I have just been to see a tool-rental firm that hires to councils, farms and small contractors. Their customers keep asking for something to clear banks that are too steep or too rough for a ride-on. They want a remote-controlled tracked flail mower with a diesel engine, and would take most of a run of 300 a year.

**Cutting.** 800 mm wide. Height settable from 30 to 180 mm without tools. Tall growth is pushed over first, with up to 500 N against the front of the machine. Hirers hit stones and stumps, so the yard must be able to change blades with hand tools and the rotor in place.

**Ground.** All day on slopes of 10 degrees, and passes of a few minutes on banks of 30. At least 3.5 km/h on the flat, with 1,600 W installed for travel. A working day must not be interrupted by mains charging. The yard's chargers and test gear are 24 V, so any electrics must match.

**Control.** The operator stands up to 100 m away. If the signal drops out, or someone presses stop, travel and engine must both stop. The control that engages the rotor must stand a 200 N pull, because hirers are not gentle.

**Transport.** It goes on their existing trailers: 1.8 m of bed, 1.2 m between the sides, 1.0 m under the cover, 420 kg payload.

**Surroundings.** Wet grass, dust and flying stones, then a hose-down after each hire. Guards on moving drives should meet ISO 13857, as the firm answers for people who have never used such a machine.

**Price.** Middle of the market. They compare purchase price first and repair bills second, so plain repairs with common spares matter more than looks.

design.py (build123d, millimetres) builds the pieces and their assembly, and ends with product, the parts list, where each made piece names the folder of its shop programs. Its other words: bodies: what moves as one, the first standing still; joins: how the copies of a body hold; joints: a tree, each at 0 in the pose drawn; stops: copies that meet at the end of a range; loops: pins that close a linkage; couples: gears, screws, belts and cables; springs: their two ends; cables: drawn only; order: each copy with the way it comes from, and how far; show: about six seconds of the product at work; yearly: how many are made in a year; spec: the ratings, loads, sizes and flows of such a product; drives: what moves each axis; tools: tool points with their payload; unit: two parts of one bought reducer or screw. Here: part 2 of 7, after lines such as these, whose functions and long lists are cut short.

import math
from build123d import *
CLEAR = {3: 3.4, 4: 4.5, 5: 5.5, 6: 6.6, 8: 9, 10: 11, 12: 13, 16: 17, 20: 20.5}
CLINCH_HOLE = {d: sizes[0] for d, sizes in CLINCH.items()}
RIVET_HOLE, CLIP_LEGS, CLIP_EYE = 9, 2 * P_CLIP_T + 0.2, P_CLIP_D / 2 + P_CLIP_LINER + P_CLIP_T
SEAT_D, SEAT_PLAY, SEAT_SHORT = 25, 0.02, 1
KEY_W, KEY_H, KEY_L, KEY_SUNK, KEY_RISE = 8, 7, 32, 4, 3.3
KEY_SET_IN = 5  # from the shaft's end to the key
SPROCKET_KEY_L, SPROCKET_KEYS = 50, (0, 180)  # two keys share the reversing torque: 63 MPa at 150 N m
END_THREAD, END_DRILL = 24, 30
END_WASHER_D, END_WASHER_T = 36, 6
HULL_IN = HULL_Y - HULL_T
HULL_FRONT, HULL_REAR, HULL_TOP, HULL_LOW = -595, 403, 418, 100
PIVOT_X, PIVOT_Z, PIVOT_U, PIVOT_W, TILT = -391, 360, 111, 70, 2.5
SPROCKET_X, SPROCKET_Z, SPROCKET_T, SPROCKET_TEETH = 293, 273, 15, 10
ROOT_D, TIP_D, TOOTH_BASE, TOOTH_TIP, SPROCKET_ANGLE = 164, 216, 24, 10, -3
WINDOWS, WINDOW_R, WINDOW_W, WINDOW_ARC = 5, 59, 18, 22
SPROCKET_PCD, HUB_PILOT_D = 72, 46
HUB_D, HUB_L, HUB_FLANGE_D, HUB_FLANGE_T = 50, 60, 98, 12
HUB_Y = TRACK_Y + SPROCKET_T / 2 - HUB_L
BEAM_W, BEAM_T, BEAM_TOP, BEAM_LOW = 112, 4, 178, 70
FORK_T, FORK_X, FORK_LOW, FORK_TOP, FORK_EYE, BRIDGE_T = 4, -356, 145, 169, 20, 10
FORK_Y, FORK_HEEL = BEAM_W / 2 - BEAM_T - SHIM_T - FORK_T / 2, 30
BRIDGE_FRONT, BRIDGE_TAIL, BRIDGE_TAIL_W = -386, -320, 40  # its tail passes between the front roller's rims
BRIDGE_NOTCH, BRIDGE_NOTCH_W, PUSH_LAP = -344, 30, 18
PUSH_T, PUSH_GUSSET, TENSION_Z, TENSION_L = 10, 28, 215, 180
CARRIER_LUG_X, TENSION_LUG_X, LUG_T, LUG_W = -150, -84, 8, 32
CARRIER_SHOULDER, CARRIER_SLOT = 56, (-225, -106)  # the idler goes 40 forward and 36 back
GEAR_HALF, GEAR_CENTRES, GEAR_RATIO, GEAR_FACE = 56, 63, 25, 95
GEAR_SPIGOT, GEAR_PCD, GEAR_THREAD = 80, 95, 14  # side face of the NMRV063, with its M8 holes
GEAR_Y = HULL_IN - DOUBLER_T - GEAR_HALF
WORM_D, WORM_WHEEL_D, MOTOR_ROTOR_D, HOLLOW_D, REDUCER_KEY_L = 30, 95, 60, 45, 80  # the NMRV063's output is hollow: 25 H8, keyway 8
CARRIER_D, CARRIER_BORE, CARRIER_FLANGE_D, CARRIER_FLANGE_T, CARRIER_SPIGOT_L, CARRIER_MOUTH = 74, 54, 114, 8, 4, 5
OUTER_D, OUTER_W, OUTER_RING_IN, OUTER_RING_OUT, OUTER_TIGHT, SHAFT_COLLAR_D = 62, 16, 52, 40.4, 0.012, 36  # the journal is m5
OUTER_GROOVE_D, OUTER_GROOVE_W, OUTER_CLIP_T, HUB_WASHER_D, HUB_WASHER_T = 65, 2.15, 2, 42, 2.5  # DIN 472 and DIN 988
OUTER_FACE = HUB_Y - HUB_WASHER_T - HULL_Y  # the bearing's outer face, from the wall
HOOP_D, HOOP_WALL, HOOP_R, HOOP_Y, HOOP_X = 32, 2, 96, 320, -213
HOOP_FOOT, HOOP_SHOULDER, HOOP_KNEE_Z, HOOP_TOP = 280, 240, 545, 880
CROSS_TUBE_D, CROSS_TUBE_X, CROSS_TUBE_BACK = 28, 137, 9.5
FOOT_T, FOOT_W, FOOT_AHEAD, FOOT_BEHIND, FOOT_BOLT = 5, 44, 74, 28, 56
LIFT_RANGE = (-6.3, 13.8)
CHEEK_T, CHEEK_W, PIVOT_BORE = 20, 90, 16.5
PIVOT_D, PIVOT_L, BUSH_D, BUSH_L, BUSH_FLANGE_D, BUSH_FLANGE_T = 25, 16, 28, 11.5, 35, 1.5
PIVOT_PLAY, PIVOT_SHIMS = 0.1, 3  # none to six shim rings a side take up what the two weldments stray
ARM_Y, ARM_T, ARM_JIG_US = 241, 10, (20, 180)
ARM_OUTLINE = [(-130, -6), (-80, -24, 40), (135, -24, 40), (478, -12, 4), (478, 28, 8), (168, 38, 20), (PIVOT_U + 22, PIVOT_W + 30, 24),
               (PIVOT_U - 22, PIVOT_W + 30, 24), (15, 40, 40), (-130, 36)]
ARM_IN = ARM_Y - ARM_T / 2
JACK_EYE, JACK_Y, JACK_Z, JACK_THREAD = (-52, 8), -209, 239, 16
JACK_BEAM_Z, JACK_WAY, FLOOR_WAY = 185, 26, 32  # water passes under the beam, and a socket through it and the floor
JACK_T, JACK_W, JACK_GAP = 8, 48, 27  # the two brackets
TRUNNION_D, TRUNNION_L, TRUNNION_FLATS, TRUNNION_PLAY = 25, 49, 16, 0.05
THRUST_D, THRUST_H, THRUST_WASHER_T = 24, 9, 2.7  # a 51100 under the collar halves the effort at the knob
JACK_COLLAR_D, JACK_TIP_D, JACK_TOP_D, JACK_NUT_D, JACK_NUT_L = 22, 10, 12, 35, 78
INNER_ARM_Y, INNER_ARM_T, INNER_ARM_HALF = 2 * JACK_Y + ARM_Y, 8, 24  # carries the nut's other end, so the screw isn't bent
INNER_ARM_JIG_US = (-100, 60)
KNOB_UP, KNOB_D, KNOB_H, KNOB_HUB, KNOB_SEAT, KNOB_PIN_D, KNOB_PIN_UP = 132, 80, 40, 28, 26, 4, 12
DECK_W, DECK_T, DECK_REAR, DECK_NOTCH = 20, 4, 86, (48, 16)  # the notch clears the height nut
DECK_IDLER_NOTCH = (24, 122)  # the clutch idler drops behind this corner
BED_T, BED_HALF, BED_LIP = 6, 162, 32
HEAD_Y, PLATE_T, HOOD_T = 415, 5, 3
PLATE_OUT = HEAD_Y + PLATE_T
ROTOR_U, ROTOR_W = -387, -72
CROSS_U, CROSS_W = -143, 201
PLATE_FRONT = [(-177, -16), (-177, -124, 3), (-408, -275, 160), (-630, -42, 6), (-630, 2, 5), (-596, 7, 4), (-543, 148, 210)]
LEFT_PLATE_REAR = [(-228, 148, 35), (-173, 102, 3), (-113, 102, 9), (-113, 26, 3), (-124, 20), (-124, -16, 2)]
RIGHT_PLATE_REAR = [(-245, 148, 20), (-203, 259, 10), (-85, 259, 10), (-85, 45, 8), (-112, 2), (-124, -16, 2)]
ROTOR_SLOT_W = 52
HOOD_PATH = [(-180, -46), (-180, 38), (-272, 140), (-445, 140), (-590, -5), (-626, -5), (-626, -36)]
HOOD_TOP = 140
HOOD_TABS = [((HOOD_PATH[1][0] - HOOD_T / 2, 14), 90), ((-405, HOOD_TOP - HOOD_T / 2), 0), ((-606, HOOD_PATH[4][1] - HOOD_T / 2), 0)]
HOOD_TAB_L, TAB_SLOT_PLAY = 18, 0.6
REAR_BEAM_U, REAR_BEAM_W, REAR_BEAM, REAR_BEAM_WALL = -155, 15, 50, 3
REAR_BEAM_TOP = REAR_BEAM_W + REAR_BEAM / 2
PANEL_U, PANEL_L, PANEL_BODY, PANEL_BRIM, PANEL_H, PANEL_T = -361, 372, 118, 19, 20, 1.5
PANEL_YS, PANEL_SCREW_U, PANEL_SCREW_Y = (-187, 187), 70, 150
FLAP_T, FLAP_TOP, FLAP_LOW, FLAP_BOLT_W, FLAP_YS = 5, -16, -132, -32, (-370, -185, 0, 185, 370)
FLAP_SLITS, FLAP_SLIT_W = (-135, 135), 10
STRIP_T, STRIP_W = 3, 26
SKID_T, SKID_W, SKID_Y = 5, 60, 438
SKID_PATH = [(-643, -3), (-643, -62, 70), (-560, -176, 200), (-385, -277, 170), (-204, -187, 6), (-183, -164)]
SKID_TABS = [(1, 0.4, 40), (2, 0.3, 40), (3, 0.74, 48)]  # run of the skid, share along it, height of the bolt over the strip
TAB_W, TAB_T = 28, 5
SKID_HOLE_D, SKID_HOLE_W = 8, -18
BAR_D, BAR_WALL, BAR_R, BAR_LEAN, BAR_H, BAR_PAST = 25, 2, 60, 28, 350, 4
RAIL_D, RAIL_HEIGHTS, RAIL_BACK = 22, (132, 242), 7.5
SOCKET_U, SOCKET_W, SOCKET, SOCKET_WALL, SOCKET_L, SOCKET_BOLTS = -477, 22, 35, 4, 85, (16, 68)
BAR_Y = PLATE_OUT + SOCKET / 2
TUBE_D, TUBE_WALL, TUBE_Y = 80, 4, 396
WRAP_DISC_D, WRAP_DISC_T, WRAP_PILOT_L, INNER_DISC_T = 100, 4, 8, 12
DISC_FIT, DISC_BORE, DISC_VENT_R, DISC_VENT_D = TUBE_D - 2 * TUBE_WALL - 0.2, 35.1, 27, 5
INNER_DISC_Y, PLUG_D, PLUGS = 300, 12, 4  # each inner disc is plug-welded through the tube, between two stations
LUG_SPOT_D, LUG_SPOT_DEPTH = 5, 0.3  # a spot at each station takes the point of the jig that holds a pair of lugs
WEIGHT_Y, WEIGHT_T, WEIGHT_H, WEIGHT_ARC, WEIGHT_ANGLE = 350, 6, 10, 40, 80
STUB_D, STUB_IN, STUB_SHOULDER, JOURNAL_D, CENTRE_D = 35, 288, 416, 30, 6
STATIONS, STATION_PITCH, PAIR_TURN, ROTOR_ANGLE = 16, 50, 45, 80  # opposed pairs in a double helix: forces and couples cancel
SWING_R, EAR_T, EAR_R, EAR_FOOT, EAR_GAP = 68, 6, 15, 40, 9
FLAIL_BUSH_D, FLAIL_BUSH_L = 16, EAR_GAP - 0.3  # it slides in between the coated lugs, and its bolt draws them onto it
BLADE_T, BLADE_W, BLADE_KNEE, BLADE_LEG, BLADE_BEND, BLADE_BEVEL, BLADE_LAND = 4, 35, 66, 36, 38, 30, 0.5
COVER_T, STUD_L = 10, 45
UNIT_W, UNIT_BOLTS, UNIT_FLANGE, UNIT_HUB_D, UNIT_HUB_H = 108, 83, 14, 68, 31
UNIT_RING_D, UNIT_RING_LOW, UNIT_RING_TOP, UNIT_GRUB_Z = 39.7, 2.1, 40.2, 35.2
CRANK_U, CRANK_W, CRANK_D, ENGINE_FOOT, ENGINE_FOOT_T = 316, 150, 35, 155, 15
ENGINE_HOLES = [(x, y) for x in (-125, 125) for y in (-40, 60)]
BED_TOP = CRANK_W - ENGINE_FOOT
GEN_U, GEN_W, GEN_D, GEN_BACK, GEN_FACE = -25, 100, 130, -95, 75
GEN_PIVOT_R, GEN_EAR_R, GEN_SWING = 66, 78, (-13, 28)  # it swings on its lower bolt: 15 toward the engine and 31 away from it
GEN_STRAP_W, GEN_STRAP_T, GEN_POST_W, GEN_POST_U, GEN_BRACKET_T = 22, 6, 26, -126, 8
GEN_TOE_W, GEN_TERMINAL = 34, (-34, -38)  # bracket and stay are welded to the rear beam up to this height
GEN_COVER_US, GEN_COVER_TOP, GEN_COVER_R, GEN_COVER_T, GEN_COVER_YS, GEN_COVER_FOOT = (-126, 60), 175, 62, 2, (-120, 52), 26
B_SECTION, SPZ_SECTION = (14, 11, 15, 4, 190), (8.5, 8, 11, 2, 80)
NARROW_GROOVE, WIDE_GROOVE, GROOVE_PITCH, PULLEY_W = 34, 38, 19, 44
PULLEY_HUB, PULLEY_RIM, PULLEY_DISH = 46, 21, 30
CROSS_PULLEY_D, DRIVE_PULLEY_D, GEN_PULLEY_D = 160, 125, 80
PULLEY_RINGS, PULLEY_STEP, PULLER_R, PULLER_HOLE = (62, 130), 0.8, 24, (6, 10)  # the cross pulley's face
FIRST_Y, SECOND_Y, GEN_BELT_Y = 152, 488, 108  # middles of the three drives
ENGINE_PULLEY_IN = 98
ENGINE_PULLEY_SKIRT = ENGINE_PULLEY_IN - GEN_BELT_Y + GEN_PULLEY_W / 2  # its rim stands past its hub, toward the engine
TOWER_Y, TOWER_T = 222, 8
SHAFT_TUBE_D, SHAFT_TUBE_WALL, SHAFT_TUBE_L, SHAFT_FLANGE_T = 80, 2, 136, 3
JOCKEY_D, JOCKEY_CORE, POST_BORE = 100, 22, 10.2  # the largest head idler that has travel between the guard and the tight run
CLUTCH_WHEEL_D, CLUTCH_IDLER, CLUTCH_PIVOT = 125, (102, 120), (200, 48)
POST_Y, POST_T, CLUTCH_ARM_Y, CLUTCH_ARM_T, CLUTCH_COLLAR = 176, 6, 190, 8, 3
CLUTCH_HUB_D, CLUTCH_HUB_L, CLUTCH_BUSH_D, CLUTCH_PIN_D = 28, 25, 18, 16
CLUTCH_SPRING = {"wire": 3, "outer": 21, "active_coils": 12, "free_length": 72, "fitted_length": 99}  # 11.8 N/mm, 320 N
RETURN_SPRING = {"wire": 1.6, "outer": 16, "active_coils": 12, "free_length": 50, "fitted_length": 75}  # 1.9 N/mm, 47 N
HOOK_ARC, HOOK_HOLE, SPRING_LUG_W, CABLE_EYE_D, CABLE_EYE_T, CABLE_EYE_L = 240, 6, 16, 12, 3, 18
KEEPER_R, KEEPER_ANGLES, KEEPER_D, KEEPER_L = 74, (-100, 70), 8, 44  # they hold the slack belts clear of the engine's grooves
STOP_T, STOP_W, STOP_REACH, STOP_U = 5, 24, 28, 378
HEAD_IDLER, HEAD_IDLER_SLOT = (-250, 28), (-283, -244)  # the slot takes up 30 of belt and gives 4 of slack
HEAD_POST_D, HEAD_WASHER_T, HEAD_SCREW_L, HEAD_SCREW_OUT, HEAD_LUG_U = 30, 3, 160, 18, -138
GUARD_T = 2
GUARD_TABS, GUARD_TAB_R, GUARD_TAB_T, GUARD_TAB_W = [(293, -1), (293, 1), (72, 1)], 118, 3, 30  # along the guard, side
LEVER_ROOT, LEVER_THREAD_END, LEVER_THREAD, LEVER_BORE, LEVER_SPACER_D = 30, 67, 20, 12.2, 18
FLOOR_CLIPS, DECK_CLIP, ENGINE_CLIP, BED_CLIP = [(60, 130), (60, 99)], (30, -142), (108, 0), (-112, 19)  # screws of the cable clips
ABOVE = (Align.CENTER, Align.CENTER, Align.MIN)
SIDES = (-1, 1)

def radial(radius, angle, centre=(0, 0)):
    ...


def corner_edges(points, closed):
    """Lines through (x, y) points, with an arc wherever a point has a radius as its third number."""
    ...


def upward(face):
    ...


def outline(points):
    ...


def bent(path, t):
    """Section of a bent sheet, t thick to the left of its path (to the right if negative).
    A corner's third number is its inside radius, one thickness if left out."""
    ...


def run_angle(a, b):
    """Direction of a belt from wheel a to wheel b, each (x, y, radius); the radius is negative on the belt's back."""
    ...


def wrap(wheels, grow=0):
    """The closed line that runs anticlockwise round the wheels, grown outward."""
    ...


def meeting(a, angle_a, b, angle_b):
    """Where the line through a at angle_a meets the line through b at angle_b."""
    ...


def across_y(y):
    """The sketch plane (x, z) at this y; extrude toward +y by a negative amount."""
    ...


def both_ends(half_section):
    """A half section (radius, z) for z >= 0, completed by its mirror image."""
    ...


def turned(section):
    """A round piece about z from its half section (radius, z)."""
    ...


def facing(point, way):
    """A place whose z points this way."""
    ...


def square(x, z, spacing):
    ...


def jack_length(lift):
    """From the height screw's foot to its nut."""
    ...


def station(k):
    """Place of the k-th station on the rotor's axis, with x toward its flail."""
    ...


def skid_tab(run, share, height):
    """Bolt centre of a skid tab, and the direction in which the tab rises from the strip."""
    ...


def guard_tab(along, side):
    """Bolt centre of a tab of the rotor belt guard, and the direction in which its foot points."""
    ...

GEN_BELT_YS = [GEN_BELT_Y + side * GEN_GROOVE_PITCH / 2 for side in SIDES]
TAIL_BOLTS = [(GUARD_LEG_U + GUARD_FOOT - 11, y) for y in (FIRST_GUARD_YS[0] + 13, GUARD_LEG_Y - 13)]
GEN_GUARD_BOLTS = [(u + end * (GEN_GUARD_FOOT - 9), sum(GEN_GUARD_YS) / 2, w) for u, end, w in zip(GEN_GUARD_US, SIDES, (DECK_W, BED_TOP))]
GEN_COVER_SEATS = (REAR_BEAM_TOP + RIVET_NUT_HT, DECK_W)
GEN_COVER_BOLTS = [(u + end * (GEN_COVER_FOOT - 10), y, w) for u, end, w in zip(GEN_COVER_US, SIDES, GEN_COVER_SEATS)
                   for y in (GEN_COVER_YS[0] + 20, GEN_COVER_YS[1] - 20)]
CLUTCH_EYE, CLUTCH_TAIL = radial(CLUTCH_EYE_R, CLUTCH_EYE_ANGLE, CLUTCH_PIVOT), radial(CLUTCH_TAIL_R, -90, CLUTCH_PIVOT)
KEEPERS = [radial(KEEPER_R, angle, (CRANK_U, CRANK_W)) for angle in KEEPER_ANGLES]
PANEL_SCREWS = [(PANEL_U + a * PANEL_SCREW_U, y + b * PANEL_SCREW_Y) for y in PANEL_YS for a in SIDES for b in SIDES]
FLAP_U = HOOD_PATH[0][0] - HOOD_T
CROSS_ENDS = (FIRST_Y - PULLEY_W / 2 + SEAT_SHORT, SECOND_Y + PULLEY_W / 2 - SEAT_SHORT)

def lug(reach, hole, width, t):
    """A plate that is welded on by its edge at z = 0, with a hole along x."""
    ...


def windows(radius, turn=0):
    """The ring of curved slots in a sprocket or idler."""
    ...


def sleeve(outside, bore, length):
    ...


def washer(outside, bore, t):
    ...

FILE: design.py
def make_fork_bridge():
    half = [(BRIDGE_NOTCH, BRIDGE_NOTCH_W / 2, 8), (BRIDGE_FRONT, BRIDGE_NOTCH_W / 2, 4), (BRIDGE_FRONT, FORK_Y - FORK_T / 2),
            (FORK_X, FORK_Y - FORK_T / 2), (BRIDGE_TAIL, BRIDGE_TAIL_W / 2, 8)]
    with BuildPart() as bridge:
        with BuildSketch(Plane.XY.offset(FORK_TOP)):
            add(outline(both_ends(half)))
        extrude(amount=-BRIDGE_T)
    return bridge.part


def make_push_arm():
    end, toe, under = CARRIER_LUG_X - LUG_T / 2, BRIDGE_TAIL - PUSH_LAP, FORK_TOP - BRIDGE_T
    with BuildPart() as arm:
        with BuildSketch(Plane.XZ):
            add(outline([(toe, FORK_LOW), (end, FORK_LOW), (end, FORK_TOP + PUSH_GUSSET), (end - 4, FORK_TOP + PUSH_GUSSET),
                         (end - PUSH_GUSSET, FORK_TOP, 8), (BRIDGE_TAIL, FORK_TOP), (BRIDGE_TAIL, under), (toe, under)]))
        extrude(amount=PUSH_T / 2, both=True)
    return arm.part


def make_carrier_lug():
    """It rises through the slot of the track beam, and its shoulders slide under the web."""
    with BuildPart() as plate:
        with Locations((0, 0, FORK_LOW)):
            add(lug(TENSION_Z - FORK_LOW, CLEAR[12], LUG_W, LUG_T))
            Box(LUG_T, CARRIER_SHOULDER, BEAM_TOP - BEAM_T - FORK_LOW - 0.5, align=ABOVE)
    return plate.part


def make_sprocket():
    root, tip = ROOT_D / 2, TIP_D / 2
    with BuildPart() as sprocket:
        with BuildSketch() as plate:
            Circle(root)
            with PolarLocations(0, SPROCKET_TEETH):
                add(outline([(root - 4, -TOOTH_BASE / 2 - 1), (tip, -TOOTH_TIP / 2, 3), (tip, TOOTH_TIP / 2, 3),
                             (root - 4, TOOTH_BASE / 2 + 1)]))
            fillet([v for v in plate.vertices() if abs(math.hypot(v.X, v.Y) - root) < 0.01], 5)
            add(windows(WINDOW_R), mode=Mode.SUBTRACT)
            Circle(HUB_PILOT_D / 2 + 0.2, mode=Mode.SUBTRACT)
            with PolarLocations(SPROCKET_PCD / 2, 4):
                Circle(CLEAR[10] / 2, mode=Mode.SUBTRACT)
        extrude(amount=SPROCKET_T / 2, both=True)
    return sprocket.part


def keyed(section, length, keys=(0,)):
    """A hub from its half section, with the keyways of a 25 seat at these angles."""
    with BuildPart() as hub:
        add(turned(section))
        with Locations(*[Rot(0, 0, angle) for angle in keys]):
            Box(SEAT_D / 2 + KEY_RISE, KEY_W, length, align=(Align.MIN, Align.CENTER, Align.MIN), mode=Mode.SUBTRACT)
    return hub.part


def seat_bore(length):
    """The bore of a hub from its top down to z = 0, with a lead-in at both ends."""
    bore = SEAT_D / 2
    return [(bore + 1, length), (bore, length - 1), (bore, 1), (bore + 1, 0)]


HUB_SECTION = [(HUB_D / 2 - 1, 0), (HUB_D / 2, 1), (HUB_D / 2, HUB_L - SPROCKET_T - HUB_FLANGE_T),
               (HUB_FLANGE_D / 2, HUB_L - SPROCKET_T - HUB_FLANGE_T),
               (HUB_FLANGE_D / 2, HUB_L - SPROCKET_T), (HUB_PILOT_D / 2, HUB_L - SPROCKET_T), (HUB_PILOT_D / 2, HUB_L - 1),
               (HUB_PILOT_D / 2 - 1, HUB_L)]


def make_sprocket_hub():
    with BuildPart() as hub:
        add(keyed(HUB_SECTION + seat_bore(HUB_L), HUB_L, SPROCKET_KEYS))
        with PolarLocations(SPROCKET_PCD / 2, 4):
            Hole(10 / 2, HUB_L)
    return hub.part


def make_end_washer():
    return washer(END_WASHER_D, CLEAR[10], END_WASHER_T)


# ---------------------------------------------------------------- cage and push bar
HOOP_PATH = [(-HOOP_FOOT, HULL_TOP + FOOT_T), (-HOOP_FOOT, HOOP_KNEE_Z, HOOP_R), (-HOOP_SHOULDER, HOOP_TOP, HOOP_R),
             (HOOP_SHOULDER, HOOP_TOP, HOOP_R), (HOOP_FOOT, HOOP_KNEE_Z, HOOP_R), (HOOP_FOOT, HULL_TOP + FOOT_T)]
BAR_PATH = [(-BAR_Y, -BAR_PAST), (-BAR_Y, BAR_H, BAR_R), (BAR_Y, BAR_H, BAR_R), (BAR_Y, -BAR_PAST)]


def bent_tube(path, d, wall):
    """A tube along a path in the plane (x, z) that starts upward."""
    with BuildPart() as tube:
        with BuildSketch(Plane(origin=(path[0][0], 0, path[0][1]))):
            Circle(d / 2)
            Circle(d / 2 - wall, mode=Mode.SUBTRACT)
        sweep(path=Wire(corner_edges(path, False)).rotate(Axis.X, 90))
    return tube.part


def notched_tube(d, wall, half_span, back, partner_d):
    """A tube along x, notched at both ends to sit on upright tubes at +-half_span."""
    with BuildPart() as tube:
        with BuildSketch(Plane.YZ):
            Circle(d / 2)
            Circle(d / 2 - wall, mode=Mode.SUBTRACT)
        extrude(amount=half_span - back, both=True)
        with Locations((-half_span, 0), (half_span, 0)):
            Hole(partner_d / 2)
    return tube.part


def make_cage_hoop():
    return bent_tube(HOOP_PATH, HOOP_D, HOOP_WALL)


def make_cage_tube():
    return notched_tube(CROSS_TUBE_D, HOOP_WALL, HOOP_Y, CROSS_TUBE_BACK, HOOP_D)


def make_cage_foot():
    with BuildPart() as foot:
        with BuildSketch():
            with Locations(((FOOT_BEHIND - FOOT_AHEAD) / 2, 0)):
                RectangleRounded(FOOT_AHEAD + FOOT_BEHIND, FOOT_W, 10)
            with Locations((-FOOT_BOLT, 0)):
                Circle(CLEAR[10] / 2, mode=Mode.SUBTRACT)
            Circle(4, mode=Mode.SUBTRACT)  # vents the hoop
        extrude(amount=FOOT_T)
    return foot.part


def make_push_bar():
    return bent_tube(BAR_PATH, BAR_D, BAR_WALL)


def make_push_rail():
    return notched_tube(RAIL_D, BAR_WALL, BAR_Y, RAIL_BACK, BAR_D)


def make_bar_socket():
    with BuildPart() as socket:
        with BuildSketch():
            RectangleRounded(SOCKET, SOCKET, SOCKET_WALL + 1)
            RectangleRounded(SOCKET - 2 * SOCKET_WALL, SOCKET - 2 * SOCKET_WALL, 1, mode=Mode.SUBTRACT)
        extrude(amount=SOCKET_L)
        with BuildSketch(Plane.YZ):
            with Locations(*[(0, z) for z in SOCKET_BOLTS]):
                Circle(CLEAR[8] / 2)
        extrude(amount=SOCKET, mode=Mode.SUBTRACT)
    return socket.part


# ---------------------------------------------------------------- head and cradle
def end_plate(rear, drive_side):
    with BuildPart() as plate:
        with BuildSketch(Plane.XZ):
            add(outline(PLATE_FRONT + rear))
            with Locations((ROTOR_U, ROTOR_W - 100)):  # the rotor comes up this slot
                SlotCenterToCenter(200, ROTOR_SLOT_W, rotation=90, mode=Mode.SUBTRACT)
            with Locations(*square(ROTOR_U, ROTOR_W, UNIT_BOLTS), *[skid_tab(*tab)[0] for tab in SKID_TABS]):
                Circle(CLEAR[10] / 2, mode=Mode.SUBTRACT)
            with Locations(*[Location(*tab) for tab in HOOD_TABS]):
                Rectangle(HOOD_TAB_L + TAB_SLOT_PLAY, HOOD_T + TAB_SLOT_PLAY, mode=Mode.SUBTRACT)
            if drive_side:
                with Locations((CROSS_U, CROSS_W)):
                    Circle(ROTOR_SLOT_W / 2, mode=Mode.SUBTRACT)
                with Locations(*square(CROSS_U, CROSS_W, UNIT_BOLTS)):
                    Circle(CLEAR[10] / 2, mode=Mode.SUBTRACT)
                with Locations((sum(HEAD_IDLER_SLOT) / 2, HEAD_IDLER[1])):  # takes the square neck of an M10 carriage bolt
                    RectangleRounded(HEAD_IDLER_SLOT[1] - HEAD_IDLER_SLOT[0] + CLEAR[10], CLEAR[10], 1, mode=Mode.SUBTRACT)
                with Locations(*[guard_tab(*tab)[0] for tab in GUARD_TABS]):
                    Circle(CLEAR[8] / 2, mode=Mode.SUBTRACT)
        extrude(amount=PLATE_T / 2, both=True)
    return plate.part


def make_left_plate():
    return end_plate(LEFT_PLATE_REAR, False)


def make_right_plate():
    return end_plate(RIGHT_PLATE_REAR, True)


def make_hood():
    with BuildPart() as hood:
        with BuildSketch(Plane.XZ):
            add(bent(HOOD_PATH, HOOD_T))
        extrude(amount=HEAD_Y, both=True)
        with BuildSketch(Plane.XZ):
            with Locations(*[Location(*tab) for tab in HOOD_TABS]):
                Rectangle(HOOD_TAB_L, HOOD_T)
        extrude(amount=PLATE_OUT - 0.5, both=True)
        with BuildSketch(Plane.XY.offset(HOOD_TOP)):
            with Locations(*PANEL_SCREWS):
                Circle(CLINCH_HOLE[5] / 2)
            with Locations(*[(PANEL_U, y) for y in PANEL_YS]):  # clean-out openings
                RectangleRounded(PANEL_BODY - 20, PANEL_L - 30, 15)
        extrude(amount=-HOOD_T, mode=Mode.SUBTRACT)
        with BuildSketch(Plane.YZ.offset(FLAP_U)):
            with Locations(*[(y, FLAP_BOLT_W) for y in FLAP_YS]):
                Circle(CLINCH_HOLE[6] / 2)
        extrude(amount=HOOD_T, mode=Mode.SUBTRACT)
    return hood.part


def square_tube(half_length, holes, d, through=False):
    """A length of the 50 square tube along y, with holes in its top."""
    with BuildPart() as beam:
        with BuildSketch(Plane.XZ):
            RectangleRounded(REAR_BEAM, REAR_BEAM, 2 * REAR_BEAM_WALL)
            RectangleRounded(REAR_BEAM - 2 * REAR_BEAM_WALL, REAR_BEAM - 2 * REAR_BEAM_WALL, REAR_BEAM_WALL, mode=Mode.SUBTRACT)
        extrude(amount=half_length, both=True)
        with BuildSketch():
            with Locations(*holes):
                Circle(d / 2)
        extrude(amount=REAR_BEAM, both=through, mode=Mode.SUBTRACT)
    return beam.part


RIVET_HOLES = [(u - REAR_BEAM_U, y) for u, y, _ in GEN_COVER_BOLTS[:2]]


def make_rear_beam():
    return square_tube(HEAD_Y, RIVET_HOLES, RIVET_HOLE)


def make_top_panel():
    """Its end at +y has a brim too; the other meets the second panel."""
    half, brim, end, bend = PANEL_BODY / 2, PANEL_BODY / 2 + PANEL_BRIM, PANEL_L / 2, 2 * PANEL_T
    with BuildPart() as panel:
        with BuildSketch(Plane.XZ):
            add(bent([(brim, PANEL_T), (half, PANEL_T), (half, PANEL_H), (-half, PANEL_H), (-half, PANEL_T), (-brim, PANEL_T)], PANEL_T))
        extrude(amount=end - bend, both=True)
        with BuildSketch(Plane.YZ):
            add(bent([(end + PANEL_BRIM, PANEL_T), (end, PANEL_T), (end, PANEL_H), (-end, PANEL_H), (-end, 0.5)], PANEL_T))
        extrude(amount=half - bend, both=True)
        with BuildSketch():
            with Locations((0, end + PANEL_BRIM)):
                RectangleRounded(2 * brim, PANEL_BRIM - bend, 3, align=(Align.CENTER, Align.MAX))
        extrude(amount=PANEL_T)
        with Locations((0, 0, PANEL_T)):
            with GridLocations(2 * PANEL_SCREW_U, 2 * PANEL_SCREW_Y, 2, 2):
                Hole(CLEAR[5] / 2, PANEL_T)
    return panel.part


def flap_bar(top, low, t):
    with BuildPart() as bar:
        with BuildSketch(Plane.YZ):
            with Locations((0, (top + low) / 2)):
                RectangleRounded(2 * HEAD_Y - 24, top - low, 4)
            with Locations(*[(y, FLAP_BOLT_W) for y in FLAP_YS]):
                Circle(CLEAR[6] / 2, mode=Mode.SUBTRACT)
        extrude(amount=-t)
    return bar.part


def make_flap():
    with BuildPart() as flap:
        add(flap_bar(FLAP_TOP, FLAP_LOW, FLAP_T))
        with BuildSketch(Plane.YZ):
            with Locations(*[(y, FLAP_LOW) for y in FLAP_SLITS]):
                SlotOverall(2 * (FLAP_BOLT_W - STRIP_W / 2 - FLAP_LOW), FLAP_SLIT_W, rotation=90)
        extrude(amount=-FLAP_T, mode=Mode.SUBTRACT)
    return flap.part


def make_flap_strip():
    return flap_bar(FLAP_BOLT_W + STRIP_W / 2, FLAP_BOLT_W - STRIP_W / 2, STRIP_T)


def make_slot_cover():
    half, tail, drop = UNIT_W / 2 + 2, ROTOR_SLOT_W / 2 + 8, 156
    with BuildPart() as cover:
        with BuildSketch(Plane.XZ):
            add(outline([(-half, half, 14), (-half, -half, 14), (-tail, -half, 4), (-tail, -drop, 6), (tail, -drop, 6), (tail, -half, 4),
                         (half, -half, 14), (half, half, 14)]))
            Circle(STUB_D / 2 + 2, mode=Mode.SUBTRACT)
            with Locations(*square(0, 0, UNIT_BOLTS)):
                Circle(10 / 2, mode=Mode.SUBTRACT)
        extrude(amount=COVER_T / 2, both=True)
    return cover.part

def make_skid():
    with BuildPart() as skid:
        with BuildSketch(Plane.XZ):
            add(bent(SKID_PATH, SKID_T))
        extrude(amount=SKID_W / 2, both=True)
        with BuildSketch(Plane.YZ.offset(SKID_PATH[0][0])):
            with Locations((0, SKID_HOLE_W)):
                Circle(SKID_HOLE_D / 2)
        extrude(amount=SKID_T, mode=Mode.SUBTRACT)
    return skid.part


def skid_tab_plate(height):
    with BuildPart() as tab:
        with BuildSketch(Plane.XZ):
            add(outline([(-height, -TAB_W / 2), (TAB_W / 2, -TAB_W / 2, 12), (TAB_W / 2, TAB_W / 2, 12), (-height, TAB_W / 2)]))
            Circle(CLEAR[10] / 2, mode=Mode.SUBTRACT)
        extrude(amount=TAB_T / 2, both=True)
    return tab.part


def make_long_skid_tab():
    return skid_tab_plate(SKID_TABS[2][2])


def make_short_skid_tab():
    return skid_tab_plate(SKID_TABS[1][2])


def make_cradle_arm():
    with BuildPart() as arm:
        with BuildSketch(Plane.XZ):
            add(outline(ARM_OUTLINE))
            with Locations((PIVOT_U, PIVOT_W)):
                Circle(BUSH_D / 2, mode=Mode.SUBTRACT)
            with Locations(*[(u, 0) for u in ARM_JIG_US]):  # for the boring fixture and the welding jig
                Circle(8 / 2, mode=Mode.SUBTRACT)
            with Locations(JACK_EYE):
                Circle(JACK_NUT_D / 2, mode=Mode.SUBTRACT)
        extrude(amount=ARM_T / 2, both=True)
    return arm.part


def make_inner_arm():
    front, rear, half = REAR_BEAM_U + REAR_BEAM / 2, CRANK_U - BED_HALF, INNER_ARM_HALF
    with BuildPart() as arm:
        with BuildSketch(Plane.XZ):
            add(outline([(front, -4), (JACK_EYE[0] - 30, -half, 40), (rear, -half, 20), (rear, BED_TOP + BED_LIP),
                         (JACK_EYE[0], REAR_BEAM_TOP, 60), (front, GEN_TOE_W)]))
            with Locations(JACK_EYE):
                Circle(JACK_NUT_D / 2, mode=Mode.SUBTRACT)
            with Locations(*[(u, 0) for u in INNER_ARM_JIG_US]):  # for the boring fixture and the welding jig
                Circle(8 / 2, mode=Mode.SUBTRACT)
        extrude(amount=INNER_ARM_T / 2, both=True)
    return arm.part


def make_generator_deck():
    front, left, (idler_u, idler_y) = REAR_BEAM_U + REAR_BEAM / 2, INNER_ARM_Y + INNER_ARM_T / 2, DECK_IDLER_NOTCH
    with BuildPart() as deck:
        with BuildSketch():
            add(outline([(front, left), (DECK_REAR, left), (DECK_REAR, idler_y, 6), (idler_u, idler_y, 12), (idler_u, ARM_IN), (front, ARM_IN)]))
            with Locations((JACK_EYE[0], left)):
                RectangleRounded(*DECK_NOTCH, 4, mode=Mode.SUBTRACT)
            with Locations(*[(u, y) for u, y, _ in (*GEN_COVER_BOLTS[2:], GEN_GUARD_BOLTS[0])]):
                Circle(CLINCH_HOLE[6] / 2, mode=Mode.SUBTRACT)
            with Locations(DECK_CLIP):
                Circle(CLINCH_HOLE[5] / 2, mode=Mode.SUBTRACT)
            with Locations((GEN_U, (GEN_BACK + GEN_FACE) / 2)):  # cooling air for the generator
                RectangleRounded(90, 110, 20, mode=Mode.SUBTRACT)
        extrude(amount=-DECK_T)
    return deck.part


def make_engine_bed():
    with BuildPart() as bed:
        with BuildSketch(Plane.XZ):
            add(bent([(-BED_HALF, BED_LIP), (-BED_HALF, -BED_T), (BED_HALF, -BED_T), (BED_HALF, BED_LIP)], BED_T))
        extrude(amount=ARM_IN, both=True)
        with BuildSketch():
            with Locations(*ENGINE_HOLES):
                Circle(CLEAR[10] / 2)
            with Locations(*[(u - CRANK_U, y) for u, y, *_ in (*TAIL_BOLTS, GEN_GUARD_BOLTS[1])]):
                Circle(6 / 2)
            with Locations((0, -50)):
                RectangleRounded(190, 310, 30)
        extrude(amount=-BED_T, mode=Mode.SUBTRACT)
        with Locations(facing((-BED_HALF, *BED_CLIP), (-1, 0, 0))):
            Hole(5 / 2, BED_T)
    return bed.part


def make_bearing_tower():
    half, foot = UNIT_W / 2 + 3, REAR_BEAM / 2 - 2 * REAR_BEAM_WALL
    with BuildPart() as tower:
        with BuildSketch(Plane.XZ):
            add(outline([(REAR_BEAM_U - foot, REAR_BEAM_TOP), (REAR_BEAM_U + REAR_BEAM / 2, REAR_BEAM_TOP),
                         (REAR_BEAM_U + REAR_BEAM / 2, DECK_W), (CROSS_U + half, DECK_W), (CROSS_U + half, CROSS_W + half, 10),
                         (CROSS_U - half, CROSS_W + half, 10), (CROSS_U - half, CROSS_W - 100, 30)]))
            with Locations((CROSS_U, CROSS_W)):
                Circle(ROTOR_SLOT_W / 2, mode=Mode.SUBTRACT)
            with Locations(*square(CROSS_U, CROSS_W, UNIT_BOLTS)):
                Circle(CLEAR[10] / 2, mode=Mode.SUBTRACT)
        extrude(amount=-TOWER_T)
    return tower.part


def make_shaft_tube():
    return washer(SHAFT_TUBE_D, SHAFT_TUBE_D - 2 * SHAFT_TUBE_WALL, SHAFT_TUBE_L)


def make_shaft_tube_flange():
    with BuildPart() as flange:
        with BuildSketch():
            RectangleRounded(UNIT_W, UNIT_W, (UNIT_W - UNIT_BOLTS) / 2)
            Circle(ROTOR_SLOT_W / 2, mode=Mode.SUBTRACT)
            with Locations(*square(0, 0, UNIT_BOLTS)):
                Circle(CLEAR[10] / 2, mode=Mode.SUBTRACT)
        extrude(amount=SHAFT_FLANGE_T)
    return flange.part


GEN_PIVOT, GEN_REACH = (0, -GEN_PIVOT_R), GEN_PIVOT_R + GEN_EAR_R
GEN_SHOULDER = math.degrees(math.acos((GEN_POST_U + GEN_POST_W / 2 - GEN_U) / GEN_REACH))
GEN_KNEE = radial(GEN_REACH, GEN_SHOULDER, GEN_PIVOT)


def make_generator_bracket():
    """A base with the pivot's hole, and a post for the strap."""
    drop, post, toe = DECK_W - GEN_W, GEN_POST_U - GEN_U, REAR_BEAM_U + REAR_BEAM / 2 - GEN_U
    with BuildPart() as bracket:
        with BuildSketch(Plane.XZ):
            add(outline([(toe, drop), (30, drop), (14, GEN_PIVOT[1] + 14, 10), (post + GEN_POST_W + 14, GEN_PIVOT[1] + 14, 20),
                         (post + GEN_POST_W, GEN_KNEE[1]), (post, GEN_KNEE[1]), (post, GEN_TOE_W - GEN_W + post - toe), (toe, GEN_TOE_W - GEN_W)]))
            with Locations(GEN_KNEE):
                Circle(GEN_POST_W / 2)
                Circle(8 / 2, mode=Mode.SUBTRACT)
            with Locations(GEN_PIVOT):
                Circle(CLEAR[8] / 2, mode=Mode.SUBTRACT)
        extrude(amount=-GEN_BRACKET_T)
    return bracket.part


def make_generator_strap():
    """It curves over the generator, whose upper ear slides along its slot."""
    def arc(first, last):
        return Edge.make_three_point_arc(*[radial(GEN_REACH, angle, GEN_PIVOT) for angle in (first, (first + last) / 2, last)])
    with BuildPart() as strap:
        with BuildSketch(Plane.XZ):
            SlotArc(arc(90 + GEN_SWING[0], GEN_SHOULDER), GEN_STRAP_W)
            SlotArc(arc(90 + GEN_SWING[0], 90 + GEN_SWING[1]), CLEAR[8], mode=Mode.SUBTRACT)
            with Locations(GEN_KNEE):
                Circle(CLEAR[8] / 2, mode=Mode.SUBTRACT)
        extrude(amount=GEN_STRAP_T)
    return strap.part


def make_generator_stay():
    """It carries the generator's rear foot, in line with the pivot"""
    toe, drop, top = REAR_BEAM_U + REAR_BEAM / 2 - GEN_U, DECK_W - GEN_W, 14 - GEN_PIVOT_R
    with BuildPart() as stay:
        with BuildSketch(Plane.XZ):
            add(outline([(toe, drop), (30, drop), (14, top, 10), (toe + 24, top, 10), (toe, GEN_TOE_W - GEN_W)]))
            with Locations((0, -GEN_PIVOT_R)):
                Circle(CLEAR[8] / 2, mode=Mode.SUBTRACT)
        extrude(amount=GEN_BRACKET_T)
    return stay.part


def make_generator_cover():
    (front, rear), (front_low, rear_low) = GEN_COVER_US, [w + GEN_COVER_T for w in GEN_COVER_SEATS]
    with BuildPart() as cover:
        with BuildSketch(across_y(GEN_COVER_YS[0])):
            add(bent([(rear + GEN_COVER_FOOT, rear_low), (rear, rear_low), (rear, GEN_COVER_TOP, GEN_COVER_R),
                      (front, GEN_COVER_TOP, GEN_COVER_R), (front, front_low), (front - GEN_COVER_FOOT, front_low)], GEN_COVER_T))
        extrude(amount=GEN_COVER_YS[0] - GEN_COVER_YS[1])
        with Locations(*[(u, y, w + GEN_COVER_T) for u, y, w in GEN_COVER_BOLTS]):
            Hole(CLEAR[6] / 2, GEN_COVER_T)
    return cover.part


def petals(count, start, end, width, turn=0):
    """A ring of drop-shaped vents."""
    with BuildSketch() as ring:
        with PolarLocations(0, count, turn):
            add(upward(Face(wrap([(end - width / 2, 0, width / 2), (start + 2.5, 0, 2.5)]))))
    return ring.sketch


def make_generator_end():
    (front, rear), low, r = GEN_COVER_US, DECK_W + 14, GEN_COVER_R + GEN_COVER_T
    with BuildPart() as end:
        with BuildSketch(Plane.XZ):
            add(outline([(rear, low, 3), (rear, GEN_COVER_TOP, r), (front, GEN_COVER_TOP, r), (front, low, 3)]))
            with Locations(((front + rear) / 2, GEN_W)):
                add(petals(8, 10, 46, 10), mode=Mode.SUBTRACT)
            with Locations((GEN_U + GEN_TERMINAL[0] / 2, low)):  # way for the cable, and for a socket to the rear foot's bolt
                SlotCenterToCenter(-GEN_TERMINAL[0], 32, mode=Mode.SUBTRACT)
        extrude(amount=GEN_COVER_T)
    return end.part


# ---------------------------------------------------------------- height screw
def make_jack_beam():
    return square_tube(HULL_IN, [(0, JACK_Y)], JACK_WAY, through=True)


def make_screw_bracket():
    foot, low = REAR_BEAM / 2 - 2 * REAR_BEAM_WALL, JACK_BEAM_Z + REAR_BEAM / 2 - JACK_Z
    with BuildPart() as bracket:
        with BuildSketch(Plane.XZ):
            add(outline([(-foot, low), (foot, low), (JACK_W / 2, -12, 20), (JACK_W / 2, JACK_W / 2, 20), (-JACK_W / 2, JACK_W / 2, 20),
                         (-JACK_W / 2, -12, 20)]))
            Circle(TRUNNION_D / 2, mode=Mode.SUBTRACT)
        extrude(amount=JACK_T / 2, both=True)
    return bracket.part


def trunnion_section(d, length):
    r, end = (d - TRUNNION_PLAY) / 2, length / 2
    return [(0, -end), (r - 1, -end), (r, 1 - end), (r, end - 1), (r - 1, end), (0, end)]


def make_jack_trunnion():
    with BuildPart() as trunnion:
        add(turned(trunnion_section(TRUNNION_D, TRUNNION_L)))
        with Locations(*[(0, side * (TRUNNION_FLATS + TRUNNION_D) / 2) for side in SIDES]):
            Box(TRUNNION_D, TRUNNION_D, JACK_GAP, mode=Mode.SUBTRACT)
        Cylinder(POST_BORE / 2, 2 * TRUNNION_D, rotation=(90, 0, 0), mode=Mode.SUBTRACT)
    return trunnion.part


# Heights on the screw count from the middle of its foot; the nut stops on the collar at the lowest cut, on the sleeve at the top one
SCREW_COLLAR_Z = round(jack_length(LIFT_RANGE[0]) - JACK_NUT_D / 2, 1)
SCREW_STOP_Z = round(jack_length(LIFT_RANGE[1]) + JACK_NUT_D / 2, 1)
SCREW_SEAT_Z, SCREW_TIP_Z, SCREW_TOP_Z, SCREW_RELIEF = TRUNNION_FLATS / 2 + THRUST_H, -TRUNNION_FLATS / 2 - 18, KNOB_UP + KNOB_SEAT, 5
SCREW_FOOT = [(JACK_TIP_D / 2 - 1, SCREW_TIP_Z), (JACK_TIP_D / 2, SCREW_TIP_Z + 1), (JACK_TIP_D / 2, SCREW_SEAT_Z),
              (JACK_COLLAR_D / 2, SCREW_SEAT_Z)]
SCREW_SHANK = [(JACK_COLLAR_D / 2, SCREW_COLLAR_Z), (JACK_THREAD / 2, SCREW_COLLAR_Z), (JACK_THREAD / 2, SCREW_STOP_Z - 1),
               (JACK_THREAD / 2 - 1, SCREW_STOP_Z), (JACK_TOP_D / 2 - SEAT_PLAY, SCREW_STOP_Z),
               (JACK_TOP_D / 2 - SEAT_PLAY, SCREW_TOP_Z - 1), (JACK_TOP_D / 2 - 1, SCREW_TOP_Z)]
SCREW_RELIEFS = [(7.6, -TRUNNION_FLATS / 2 - 1, 2 - TRUNNION_FLATS / 2), (13, SCREW_COLLAR_Z, SCREW_COLLAR_Z + SCREW_RELIEF)]  # diameter, from, to


def make_height_screw():
    with BuildPart() as screw:
        add(turned([(0, SCREW_TIP_Z), *SCREW_FOOT, *SCREW_SHANK, (0, SCREW_TOP_Z)]))
        for d, low, high in SCREW_RELIEFS:
            with Locations((0, 0, low)):
                add(washer(JACK_COLLAR_D, d, high - low), mode=Mode.SUBTRACT)
        with Locations((0, 0, KNOB_UP + KNOB_PIN_UP)):
            Cylinder(KNOB_PIN_D / 2, JACK_COLLAR_D, rotation=(0, 90, 0), mode=Mode.SUBTRACT)
    return screw.part


def make_height_nut():
    with BuildPart() as nut:
        add(turned(trunnion_section(JACK_NUT_D, JACK_NUT_L)))
        Cylinder(JACK_THREAD / 2, 2 * JACK_NUT_D, rotation=(90, 0, 0), mode=Mode.SUBTRACT)
    return nut.part


def make_stop_sleeve():
    return sleeve(JACK_COLLAR_D, LEVER_BORE, KNOB_UP - SCREW_STOP_Z)


def make_pivot_sleeve():
    return sleeve(PIVOT_D - PIVOT_PLAY, PIVOT_BORE, PIVOT_L)


# ---------------------------------------------------------------- rotor
PLUG_HOLES = [facing((*radial(TUBE_D / 2, 360 / PLUGS * k), side * INNER_DISC_Y), (*radial(1, 360 / PLUGS * k), 0))
              for side in SIDES for k in range(PLUGS)]
LUG_SPOTS = [station(k) * facing((TUBE_D / 2, 0, 0), (1, 0, 0)) for k in range(STATIONS)]


def make_rotor_tube():
    with BuildPart() as tube:
        Cylinder(TUBE_D / 2, 2 * TUBE_Y)
        Hole(TUBE_D / 2 - TUBE_WALL)
        with Locations(*PLUG_HOLES):
            Hole(PLUG_D / 2, 2 * TUBE_WALL)
        with Locations(*LUG_SPOTS):
            add(turned([(0, 0), (LUG_SPOT_D / 2, 0), (LUG_SPOT_D / 2, -LUG_SPOT_DEPTH), (0, -LUG_SPOT_DEPTH - 0.3 * LUG_SPOT_D)]),
                mode=Mode.SUBTRACT)
    return tube.part


WRAP_SECTION = [(DISC_FIT / 2 - 1, -WRAP_PILOT_L), (DISC_FIT / 2, 1 - WRAP_PILOT_L), (DISC_FIT / 2, 0), (WRAP_DISC_D / 2, 0),
                (WRAP_DISC_D / 2, WRAP_DISC_T)]
INNER_SECTION = [(DISC_FIT / 2 - 1, -INNER_DISC_T / 2), (DISC_FIT / 2, 1 - INNER_DISC_T / 2), (DISC_FIT / 2, INNER_DISC_T / 2)]


def rotor_disc(section):
    """It fits the stub and the tube's bore."""
    with BuildPart() as disc:
        add(turned([(DISC_BORE / 2, section[0][1]), *section, (DISC_BORE / 2, section[-1][1])]))
        with Locations((DISC_VENT_R, 0)):  # vents the tube for welding
            Hole(DISC_VENT_D / 2)
    return disc.part


def make_wrap_disc():
    return rotor_disc(WRAP_SECTION)


def make_inner_disc():
    return rotor_disc(INNER_SECTION)


def make_balance_weight():
    with BuildPart() as weight:
        with BuildSketch(Plane.XZ):
            with Locations((TUBE_D / 2, 0)):
                Rectangle(WEIGHT_H, WEIGHT_T, align=(Align.MIN, Align.CENTER))
        revolve(axis=Axis.Z, revolution_arc=WEIGHT_ARC)
    return weight.part


JOURNAL_R, SEAT_R = (JOURNAL_D - SEAT_PLAY) / 2, (SEAT_D - SEAT_PLAY) / 2
STUB_ROOT = [(STUB_D / 2 - 1, STUB_IN), (STUB_D / 2, STUB_IN + 1), (STUB_D / 2, STUB_SHOULDER), (JOURNAL_R, STUB_SHOULDER, 0.8)]
IDLE_END = PLATE_OUT + UNIT_RING_TOP + 2
IDLE_STUB = STUB_ROOT + [(JOURNAL_R, IDLE_END - 1), (JOURNAL_R - 1, IDLE_END)]
DRIVE_END = [(JOURNAL_R, SECOND_Y - PULLEY_W / 2 - 0.5), (JOURNAL_R - 0.5, SECOND_Y - PULLEY_W / 2), (SEAT_R, SECOND_Y - PULLEY_W / 2),
             (SEAT_R, CROSS_ENDS[1] - 1), (SEAT_R - 1, CROSS_ENDS[1])]
CROSS_SECTION = [(r, sum(CROSS_ENDS) - z) for r, z in DRIVE_END[::-1]] + DRIVE_END


def key_back(length):
    """From a shaft's end to the middle of its key."""
    return KEY_SET_IN + length / 2


def shaft_end(z, way, key_l=KEY_L, keys=(0,)):
    """What is cut from a 25 shaft end at z that points this way: the keyways at these angles, and the tapped hole."""
    with BuildPart() as room:
        with BuildSketch(*[Plane.YZ.rotated((0, 0, angle)).offset(SEAT_D / 2 - KEY_SUNK) for angle in keys]):
            with Locations((0, z - way * key_back(key_l))):
                SlotOverall(key_l, KEY_W, rotation=90)
        extrude(amount=KEY_H)
        add(turned([(0, z), (5, z), (5, z - way * END_THREAD), (4.25, z - way * END_THREAD), (4.25, z - way * END_DRILL),
                    (0, z - way * (END_DRILL + 1.5))]))
    return room.part


def shaft(section, ends=()):
    with BuildPart() as bar:
        add(turned([(0, section[0][1])] + section + [(0, section[-1][1])]))
        for end in ends:
            add(shaft_end(*end), mode=Mode.SUBTRACT)
    return bar.part


def make_idle_stub():
    with BuildPart() as stub:
        add(shaft(IDLE_STUB))
        add(turned([(0, IDLE_END), (CENTRE_D / 2, IDLE_END), (0, IDLE_END - CENTRE_D * math.sin(math.radians(60)))]), mode=Mode.SUBTRACT)
    return stub.part


def make_drive_stub():
    return shaft(STUB_ROOT + DRIVE_END, [(CROSS_ENDS[1], 1)])


def make_cross_shaft():
    return shaft(CROSS_SECTION, [(CROSS_ENDS[0], -1), (CROSS_ENDS[1], 1)])


# Along the sprocket's shaft, from the middle of the reducer; the hub clamps the bearing, so the journal ends short of it
OUTPUT_SHOULDER = HUB_Y - GEAR_Y
OUTPUT_END, OUTER_SHOULDER = OUTPUT_SHOULDER + HUB_L - SEAT_SHORT, OUTPUT_SHOULDER - HUB_WASHER_T - OUTER_W
OUTER_JOURNAL_R, COLLAR_R, COLLAR_Z = (JOURNAL_D + OUTER_TIGHT) / 2, SHAFT_COLLAR_D / 2, GEAR_HALF + 6
REDUCER_END = [(SEAT_R - 1, 2 - GEAR_HALF), (SEAT_R, 3 - GEAR_HALF), (SEAT_R, COLLAR_Z, 2), (COLLAR_R - 1, COLLAR_Z), (COLLAR_R, COLLAR_Z + 1)]
OUTER_JOURNAL = [(COLLAR_R, OUTER_SHOULDER), (OUTER_JOURNAL_R, OUTER_SHOULDER, 0.8), (OUTER_JOURNAL_R, OUTPUT_SHOULDER - 1)]
HUB_END = [(OUTER_JOURNAL_R - 0.5, OUTPUT_SHOULDER - 0.5), (SEAT_R, OUTPUT_SHOULDER - 0.5, 1.2), (SEAT_R, OUTPUT_END - 1), (SEAT_R - 1, OUTPUT_END)]


def make_sprocket_shaft():
    with BuildPart() as bar:
        add(shaft(REDUCER_END + OUTER_JOURNAL + HUB_END, [(OUTPUT_END, 1, SPROCKET_KEY_L, SPROCKET_KEYS)]))
        with BuildSketch(Plane.YZ.offset(SEAT_D / 2 - KEY_SUNK)):
            SlotOverall(REDUCER_KEY_L, KEY_W, rotation=90)
        extrude(amount=KEY_H, mode=Mode.SUBTRACT)
    return bar.part


# The carrier's half section: spigot and flange from the hull outward, its outside on to the mouth, and its bore from there back
CARRIER_L = OUTER_FACE + CARRIER_MOUTH
CARRIER_SPIGOT = [(GEAR_SPIGOT / 2 - 1, -CARRIER_SPIGOT_L), (GEAR_SPIGOT / 2, 1 - CARRIER_SPIGOT_L), (GEAR_SPIGOT / 2, 0), (CARRIER_FLANGE_D / 2, 0)]
CARRIER_BODY = [(CARRIER_FLANGE_D / 2, CARRIER_FLANGE_T - 1), (CARRIER_FLANGE_D / 2 - 1, CARRIER_FLANGE_T), (CARRIER_D / 2, CARRIER_FLANGE_T, 1),
                (CARRIER_D / 2, CARRIER_L - 1), (CARRIER_D / 2 - 1, CARRIER_L)]
CARRIER_SEAT = [(OUTER_D / 2 + 0.6, CARRIER_L), (OUTER_D / 2, CARRIER_L - 1), (OUTER_D / 2, OUTER_FACE - OUTER_W), (CARRIER_BORE / 2, OUTER_FACE - OUTER_W)]


def make_bearing_carrier():
    with BuildPart() as carrier:
        add(turned(CARRIER_SPIGOT + CARRIER_BODY + CARRIER_SEAT + [(CARRIER_BORE / 2, -CARRIER_SPIGOT_L)]))
        with Locations((0, 0, OUTER_FACE)):
            Cylinder(OUTER_GROOVE_D / 2, OUTER_GROOVE_W, align=ABOVE, mode=Mode.SUBTRACT)
        with PolarLocations(GEAR_PCD / 2, 4, 45):
            Hole(CLEAR[8] / 2)
    return carrier.part


def make_rotor_lug():
    with BuildPart() as ear:
        with BuildSketch():
            add(upward(Face(wrap([(SWING_R, 0, EAR_R), (TUBE_D / 2 - 14, 0, EAR_FOOT / 2)]))))
            Circle(TUBE_D / 2, mode=Mode.SUBTRACT)
            with Locations((SWING_R, 0)):
                Circle(10.5 / 2, mode=Mode.SUBTRACT)
        extrude(amount=EAR_T / 2, both=True)
    return ear.part


def make_flail_bush():
    return sleeve(FLAIL_BUSH_D, POST_BORE, FLAIL_BUSH_L)


BLADE_LEG_PLANE = Plane(origin=(BLADE_KNEE, 0, 0), x_dir=(math.cos(math.radians(BLADE_BEND)), 0, math.sin(math.radians(BLADE_BEND))),
                        z_dir=(-math.sin(math.radians(BLADE_BEND)), 0, math.cos(math.radians(BLADE_BEND))))
BLADE_EDGE_START = 5


def make_blade(ground=True):
    with BuildPart() as blade:
        with BuildSketch(Plane.XZ):
            add(bent([(-BLADE_W / 2, 0), (BLADE_KNEE, 0, 2 * BLADE_T), radial(BLADE_LEG, BLADE_BEND, (BLADE_KNEE, 0))], BLADE_T))
        extrude(amount=BLADE_W / 2, both=True)
        fillet(blade.edges().filter_by(Axis.Z).group_by(Axis.X)[0], BLADE_W / 2 - 2)
        Hole(FLAIL_BUSH_D / 2 + 0.25)
        if ground:  # both edges are bevelled, so a worn blade is turned round
            width = (BLADE_T - BLADE_LAND) / math.tan(math.radians(BLADE_BEVEL))
            with BuildSketch(Plane(BLADE_LEG_PLANE.from_local_coords((BLADE_EDGE_START, 0, 0)), x_dir=(0, 1, 0),
                                   z_dir=BLADE_LEG_PLANE.x_dir)):
                for side in SIDES:
                    add(outline([(side * BLADE_W / 2, BLADE_LAND), (side * BLADE_W / 2, BLADE_T), (side * (BLADE_W / 2 - width), BLADE_T)]))
            extrude(amount=BLADE_LEG, mode=Mode.SUBTRACT)
    return blade.part


# ---------------------------------------------------------------- belt drives
def flank(belt, pitch_d, depth):
    """Half the width of a groove on such a pulley, so far below its rim."""
    angle = NARROW_GROOVE if pitch_d <= belt[4] else WIDE_GROOVE
    return belt[0] / 2 + (belt[3] - depth) * math.tan(math.radians(angle / 2))


def groove(rim, z, belt):
    half, floor = (flank(belt, 2 * (rim - belt[3]), depth) for depth in (0, belt[2]))
    return [(rim, z - half), (rim - belt[2], z - floor), (rim - belt[2], z + floor), (rim, z + half)]


def pulley_grooves(width):
    """Two B grooves at the top end, and on the engine's wider pulley two SPZ grooves below them: (z, section)."""
    grooves = [(width - PULLEY_W / 2 + side * GROOVE_PITCH / 2, B_SECTION) for side in SIDES]
    return grooves if width == PULLEY_W else [(y - ENGINE_PULLEY_IN, SPZ_SECTION) for y in GEN_BELT_YS] + grooves


def pulley_dish(rim, skirt):
    """The cast recess in a pulley's back, from the hub outward."""
    return [(PULLEY_HUB / 2, 0), (PULLEY_HUB / 2 + 1.5, PULLEY_DISH, 4), (rim - PULLEY_RIM - 1.5, PULLEY_DISH, 4), (rim - PULLEY_RIM, -skirt)]


def pulley_face(rim, width, rings):
    """From the rim's chamfer inward, with a step up at each ring."""
    low = width - len(rings) * PULLEY_STEP
    return [(rim, low - 1), (rim - 1, low)] + [(d / 2, low + (k + up) * PULLEY_STEP) for k, d in enumerate(rings[::-1]) for up in (0, 1)]


def pulley(pitch_d, width, rings=(), skirt=0):
    rim = pitch_d / 2 + B_SECTION[3]
    grooves = [point for z, belt in pulley_grooves(width) for point in groove(rim, z, belt)]
    back = pulley_dish(rim, skirt) + [(rim - 1, -skirt), (rim, 1 - skirt)]
    return keyed(back + grooves + pulley_face(rim, width, rings) + seat_bore(width), width)


ENGINE_PULLEY_W = FIRST_Y + PULLEY_W / 2 - ENGINE_PULLEY_IN


def make_engine_pulley():
    return pulley(DRIVE_PULLEY_D, ENGINE_PULLEY_W, skirt=ENGINE_PULLEY_SKIRT)


PULLER_HOLES = [(*radial(PULLER_R, 60 + 120 * k), PULLEY_W) for k in range(3)]


def make_cross_pulley():
    with BuildPart() as wheel:
        add(pulley(CROSS_PULLEY_D, PULLEY_W, PULLEY_RINGS))
        with Locations(*PULLER_HOLES):
            Hole(PULLER_HOLE[0] / 2, PULLER_HOLE[1])
    return wheel.part


def make_drive_pulley():
    return pulley(DRIVE_PULLEY_D, PULLEY_W)


def make_head_idler_post():
    return sleeve(HEAD_POST_D, POST_BORE, SECOND_Y - PULLEY_W / 2 - PLATE_OUT - HEAD_WASHER_T)


def make_clutch_idler_post():
    return sleeve(JOCKEY_CORE, POST_BORE, CLUTCH_ARM_Y - FIRST_Y - PULLEY_W / 2)


def make_clutch_post():
    (u, w), (keeper_u, keeper_w) = CLUTCH_PIVOT, KEEPERS[0]
    rear, top = STOP_U - STOP_T / 2, CLUTCH_EYE[1] + STOP_W / 2
    with BuildPart() as post:
        with BuildSketch(Plane.XZ):  # its top edge leaves the belts a way off the pulley
            add(outline([(u - 20, BED_TOP), (rear, BED_TOP), (rear, top), (rear - 8, top, 4), (rear - 26, keeper_w - 4, 20),
                         (keeper_u + 16, keeper_w - 4, 6), (keeper_u + 5, keeper_w + 7, 5), (keeper_u - 8, keeper_w + 7, 8),
                         (u - 20, w + 16, 16)]))
            for centre, d in ((CLUTCH_PIVOT, 10.5), (KEEPERS[0], 6)):
                with Locations(centre):
                    Circle(d / 2, mode=Mode.SUBTRACT)
        extrude(amount=-POST_T)
    return post.part


CLUTCH_JOURNAL_L, CLUTCH_JOURNAL_R = CLUTCH_HUB_L + 0.3, CLUTCH_PIN_D / 2 - SEAT_PLAY
CLUTCH_SLEEVE = [(JOCKEY_CORE / 2 - 0.5, 0), (JOCKEY_CORE / 2, 0.5), (JOCKEY_CORE / 2, CLUTCH_COLLAR), (CLUTCH_JOURNAL_R, CLUTCH_COLLAR),
                 (CLUTCH_JOURNAL_R, CLUTCH_COLLAR + CLUTCH_JOURNAL_L - 0.5), (CLUTCH_JOURNAL_R - 0.5, CLUTCH_COLLAR + CLUTCH_JOURNAL_L)]


def make_clutch_sleeve():
    return turned([(POST_BORE / 2, 0)] + CLUTCH_SLEEVE + [(POST_BORE / 2, CLUTCH_COLLAR + CLUTCH_JOURNAL_L)])


def make_clutch_hub():
    return sleeve(CLUTCH_HUB_D, CLUTCH_BUSH_D, CLUTCH_HUB_L)

def make_clutch_arm():
    with BuildPart() as arm:
        with BuildSketch(Plane.XZ):
            for end, r in ((CLUTCH_IDLER, 14), (CLUTCH_EYE, 11), (CLUTCH_TAIL, 11)):
                add(upward(Face(wrap([(*CLUTCH_PIVOT, CLUTCH_HUB_D / 2 + 7), (*end, r)]))))
            for centre, d in ((CLUTCH_PIVOT, CLUTCH_HUB_D + 0.2), (CLUTCH_IDLER, 10.5), (CLUTCH_EYE, HOOK_HOLE), (CLUTCH_TAIL, HOOK_HOLE)):
                with Locations(centre):
                    Circle(d / 2, mode=Mode.SUBTRACT)
        extrude(amount=-CLUTCH_ARM_T)
    return arm.part


def coil(spring):
    """An extension spring as fitted, from hook to hook."""
    wire, half = spring["wire"], spring["fitted_length"] / 2
    r = (spring["outer"] - wire) / 2
    with BuildPart() as wound:
        with BuildLine(Plane.XZ) as hook:
            Line((r, 2 * r + wire), (r, r))
            CenterArc((0, r), r, 0, -HOOK_ARC)
        with BuildSketch(Plane.XY.offset(2 * r + wire)):
            with Locations((r, 0)):
                Circle(wire / 2 - 0.02)
        sweep(path=hook.line)
        split(bisect_by=Plane.XY)
        mirror(about=Plane.XY.offset(half))
        with BuildSketch(Plane.XY.offset(half)):
            Circle(r + wire / 2)
            Circle(r - wire / 2, mode=Mode.SUBTRACT)
        extrude(amount=half - 2 * r + wire / 2, both=True)
    return wound.part


def make_clutch_spring():
    return coil(CLUTCH_SPRING)


def make_return_spring():
    return coil(RETURN_SPRING)


def make_belt_keeper():
    with BuildPart() as keeper:
        Cylinder(KEEPER_D / 2, KEEPER_L, align=ABOVE)
    return keeper.part


def arch(tail, nose):
    """The two corners of a band that rises behind one wheel, runs over both, and comes down in front of the other."""
    slope = run_angle(tail, nose)
    return [(*meeting((wheel[0] + end * wheel[2], 0), 90, radial(wheel[2], slope - 90, wheel), slope), wheel[2] - GUARD_T)
            for wheel, end in ((tail, 1), (nose, -1))]
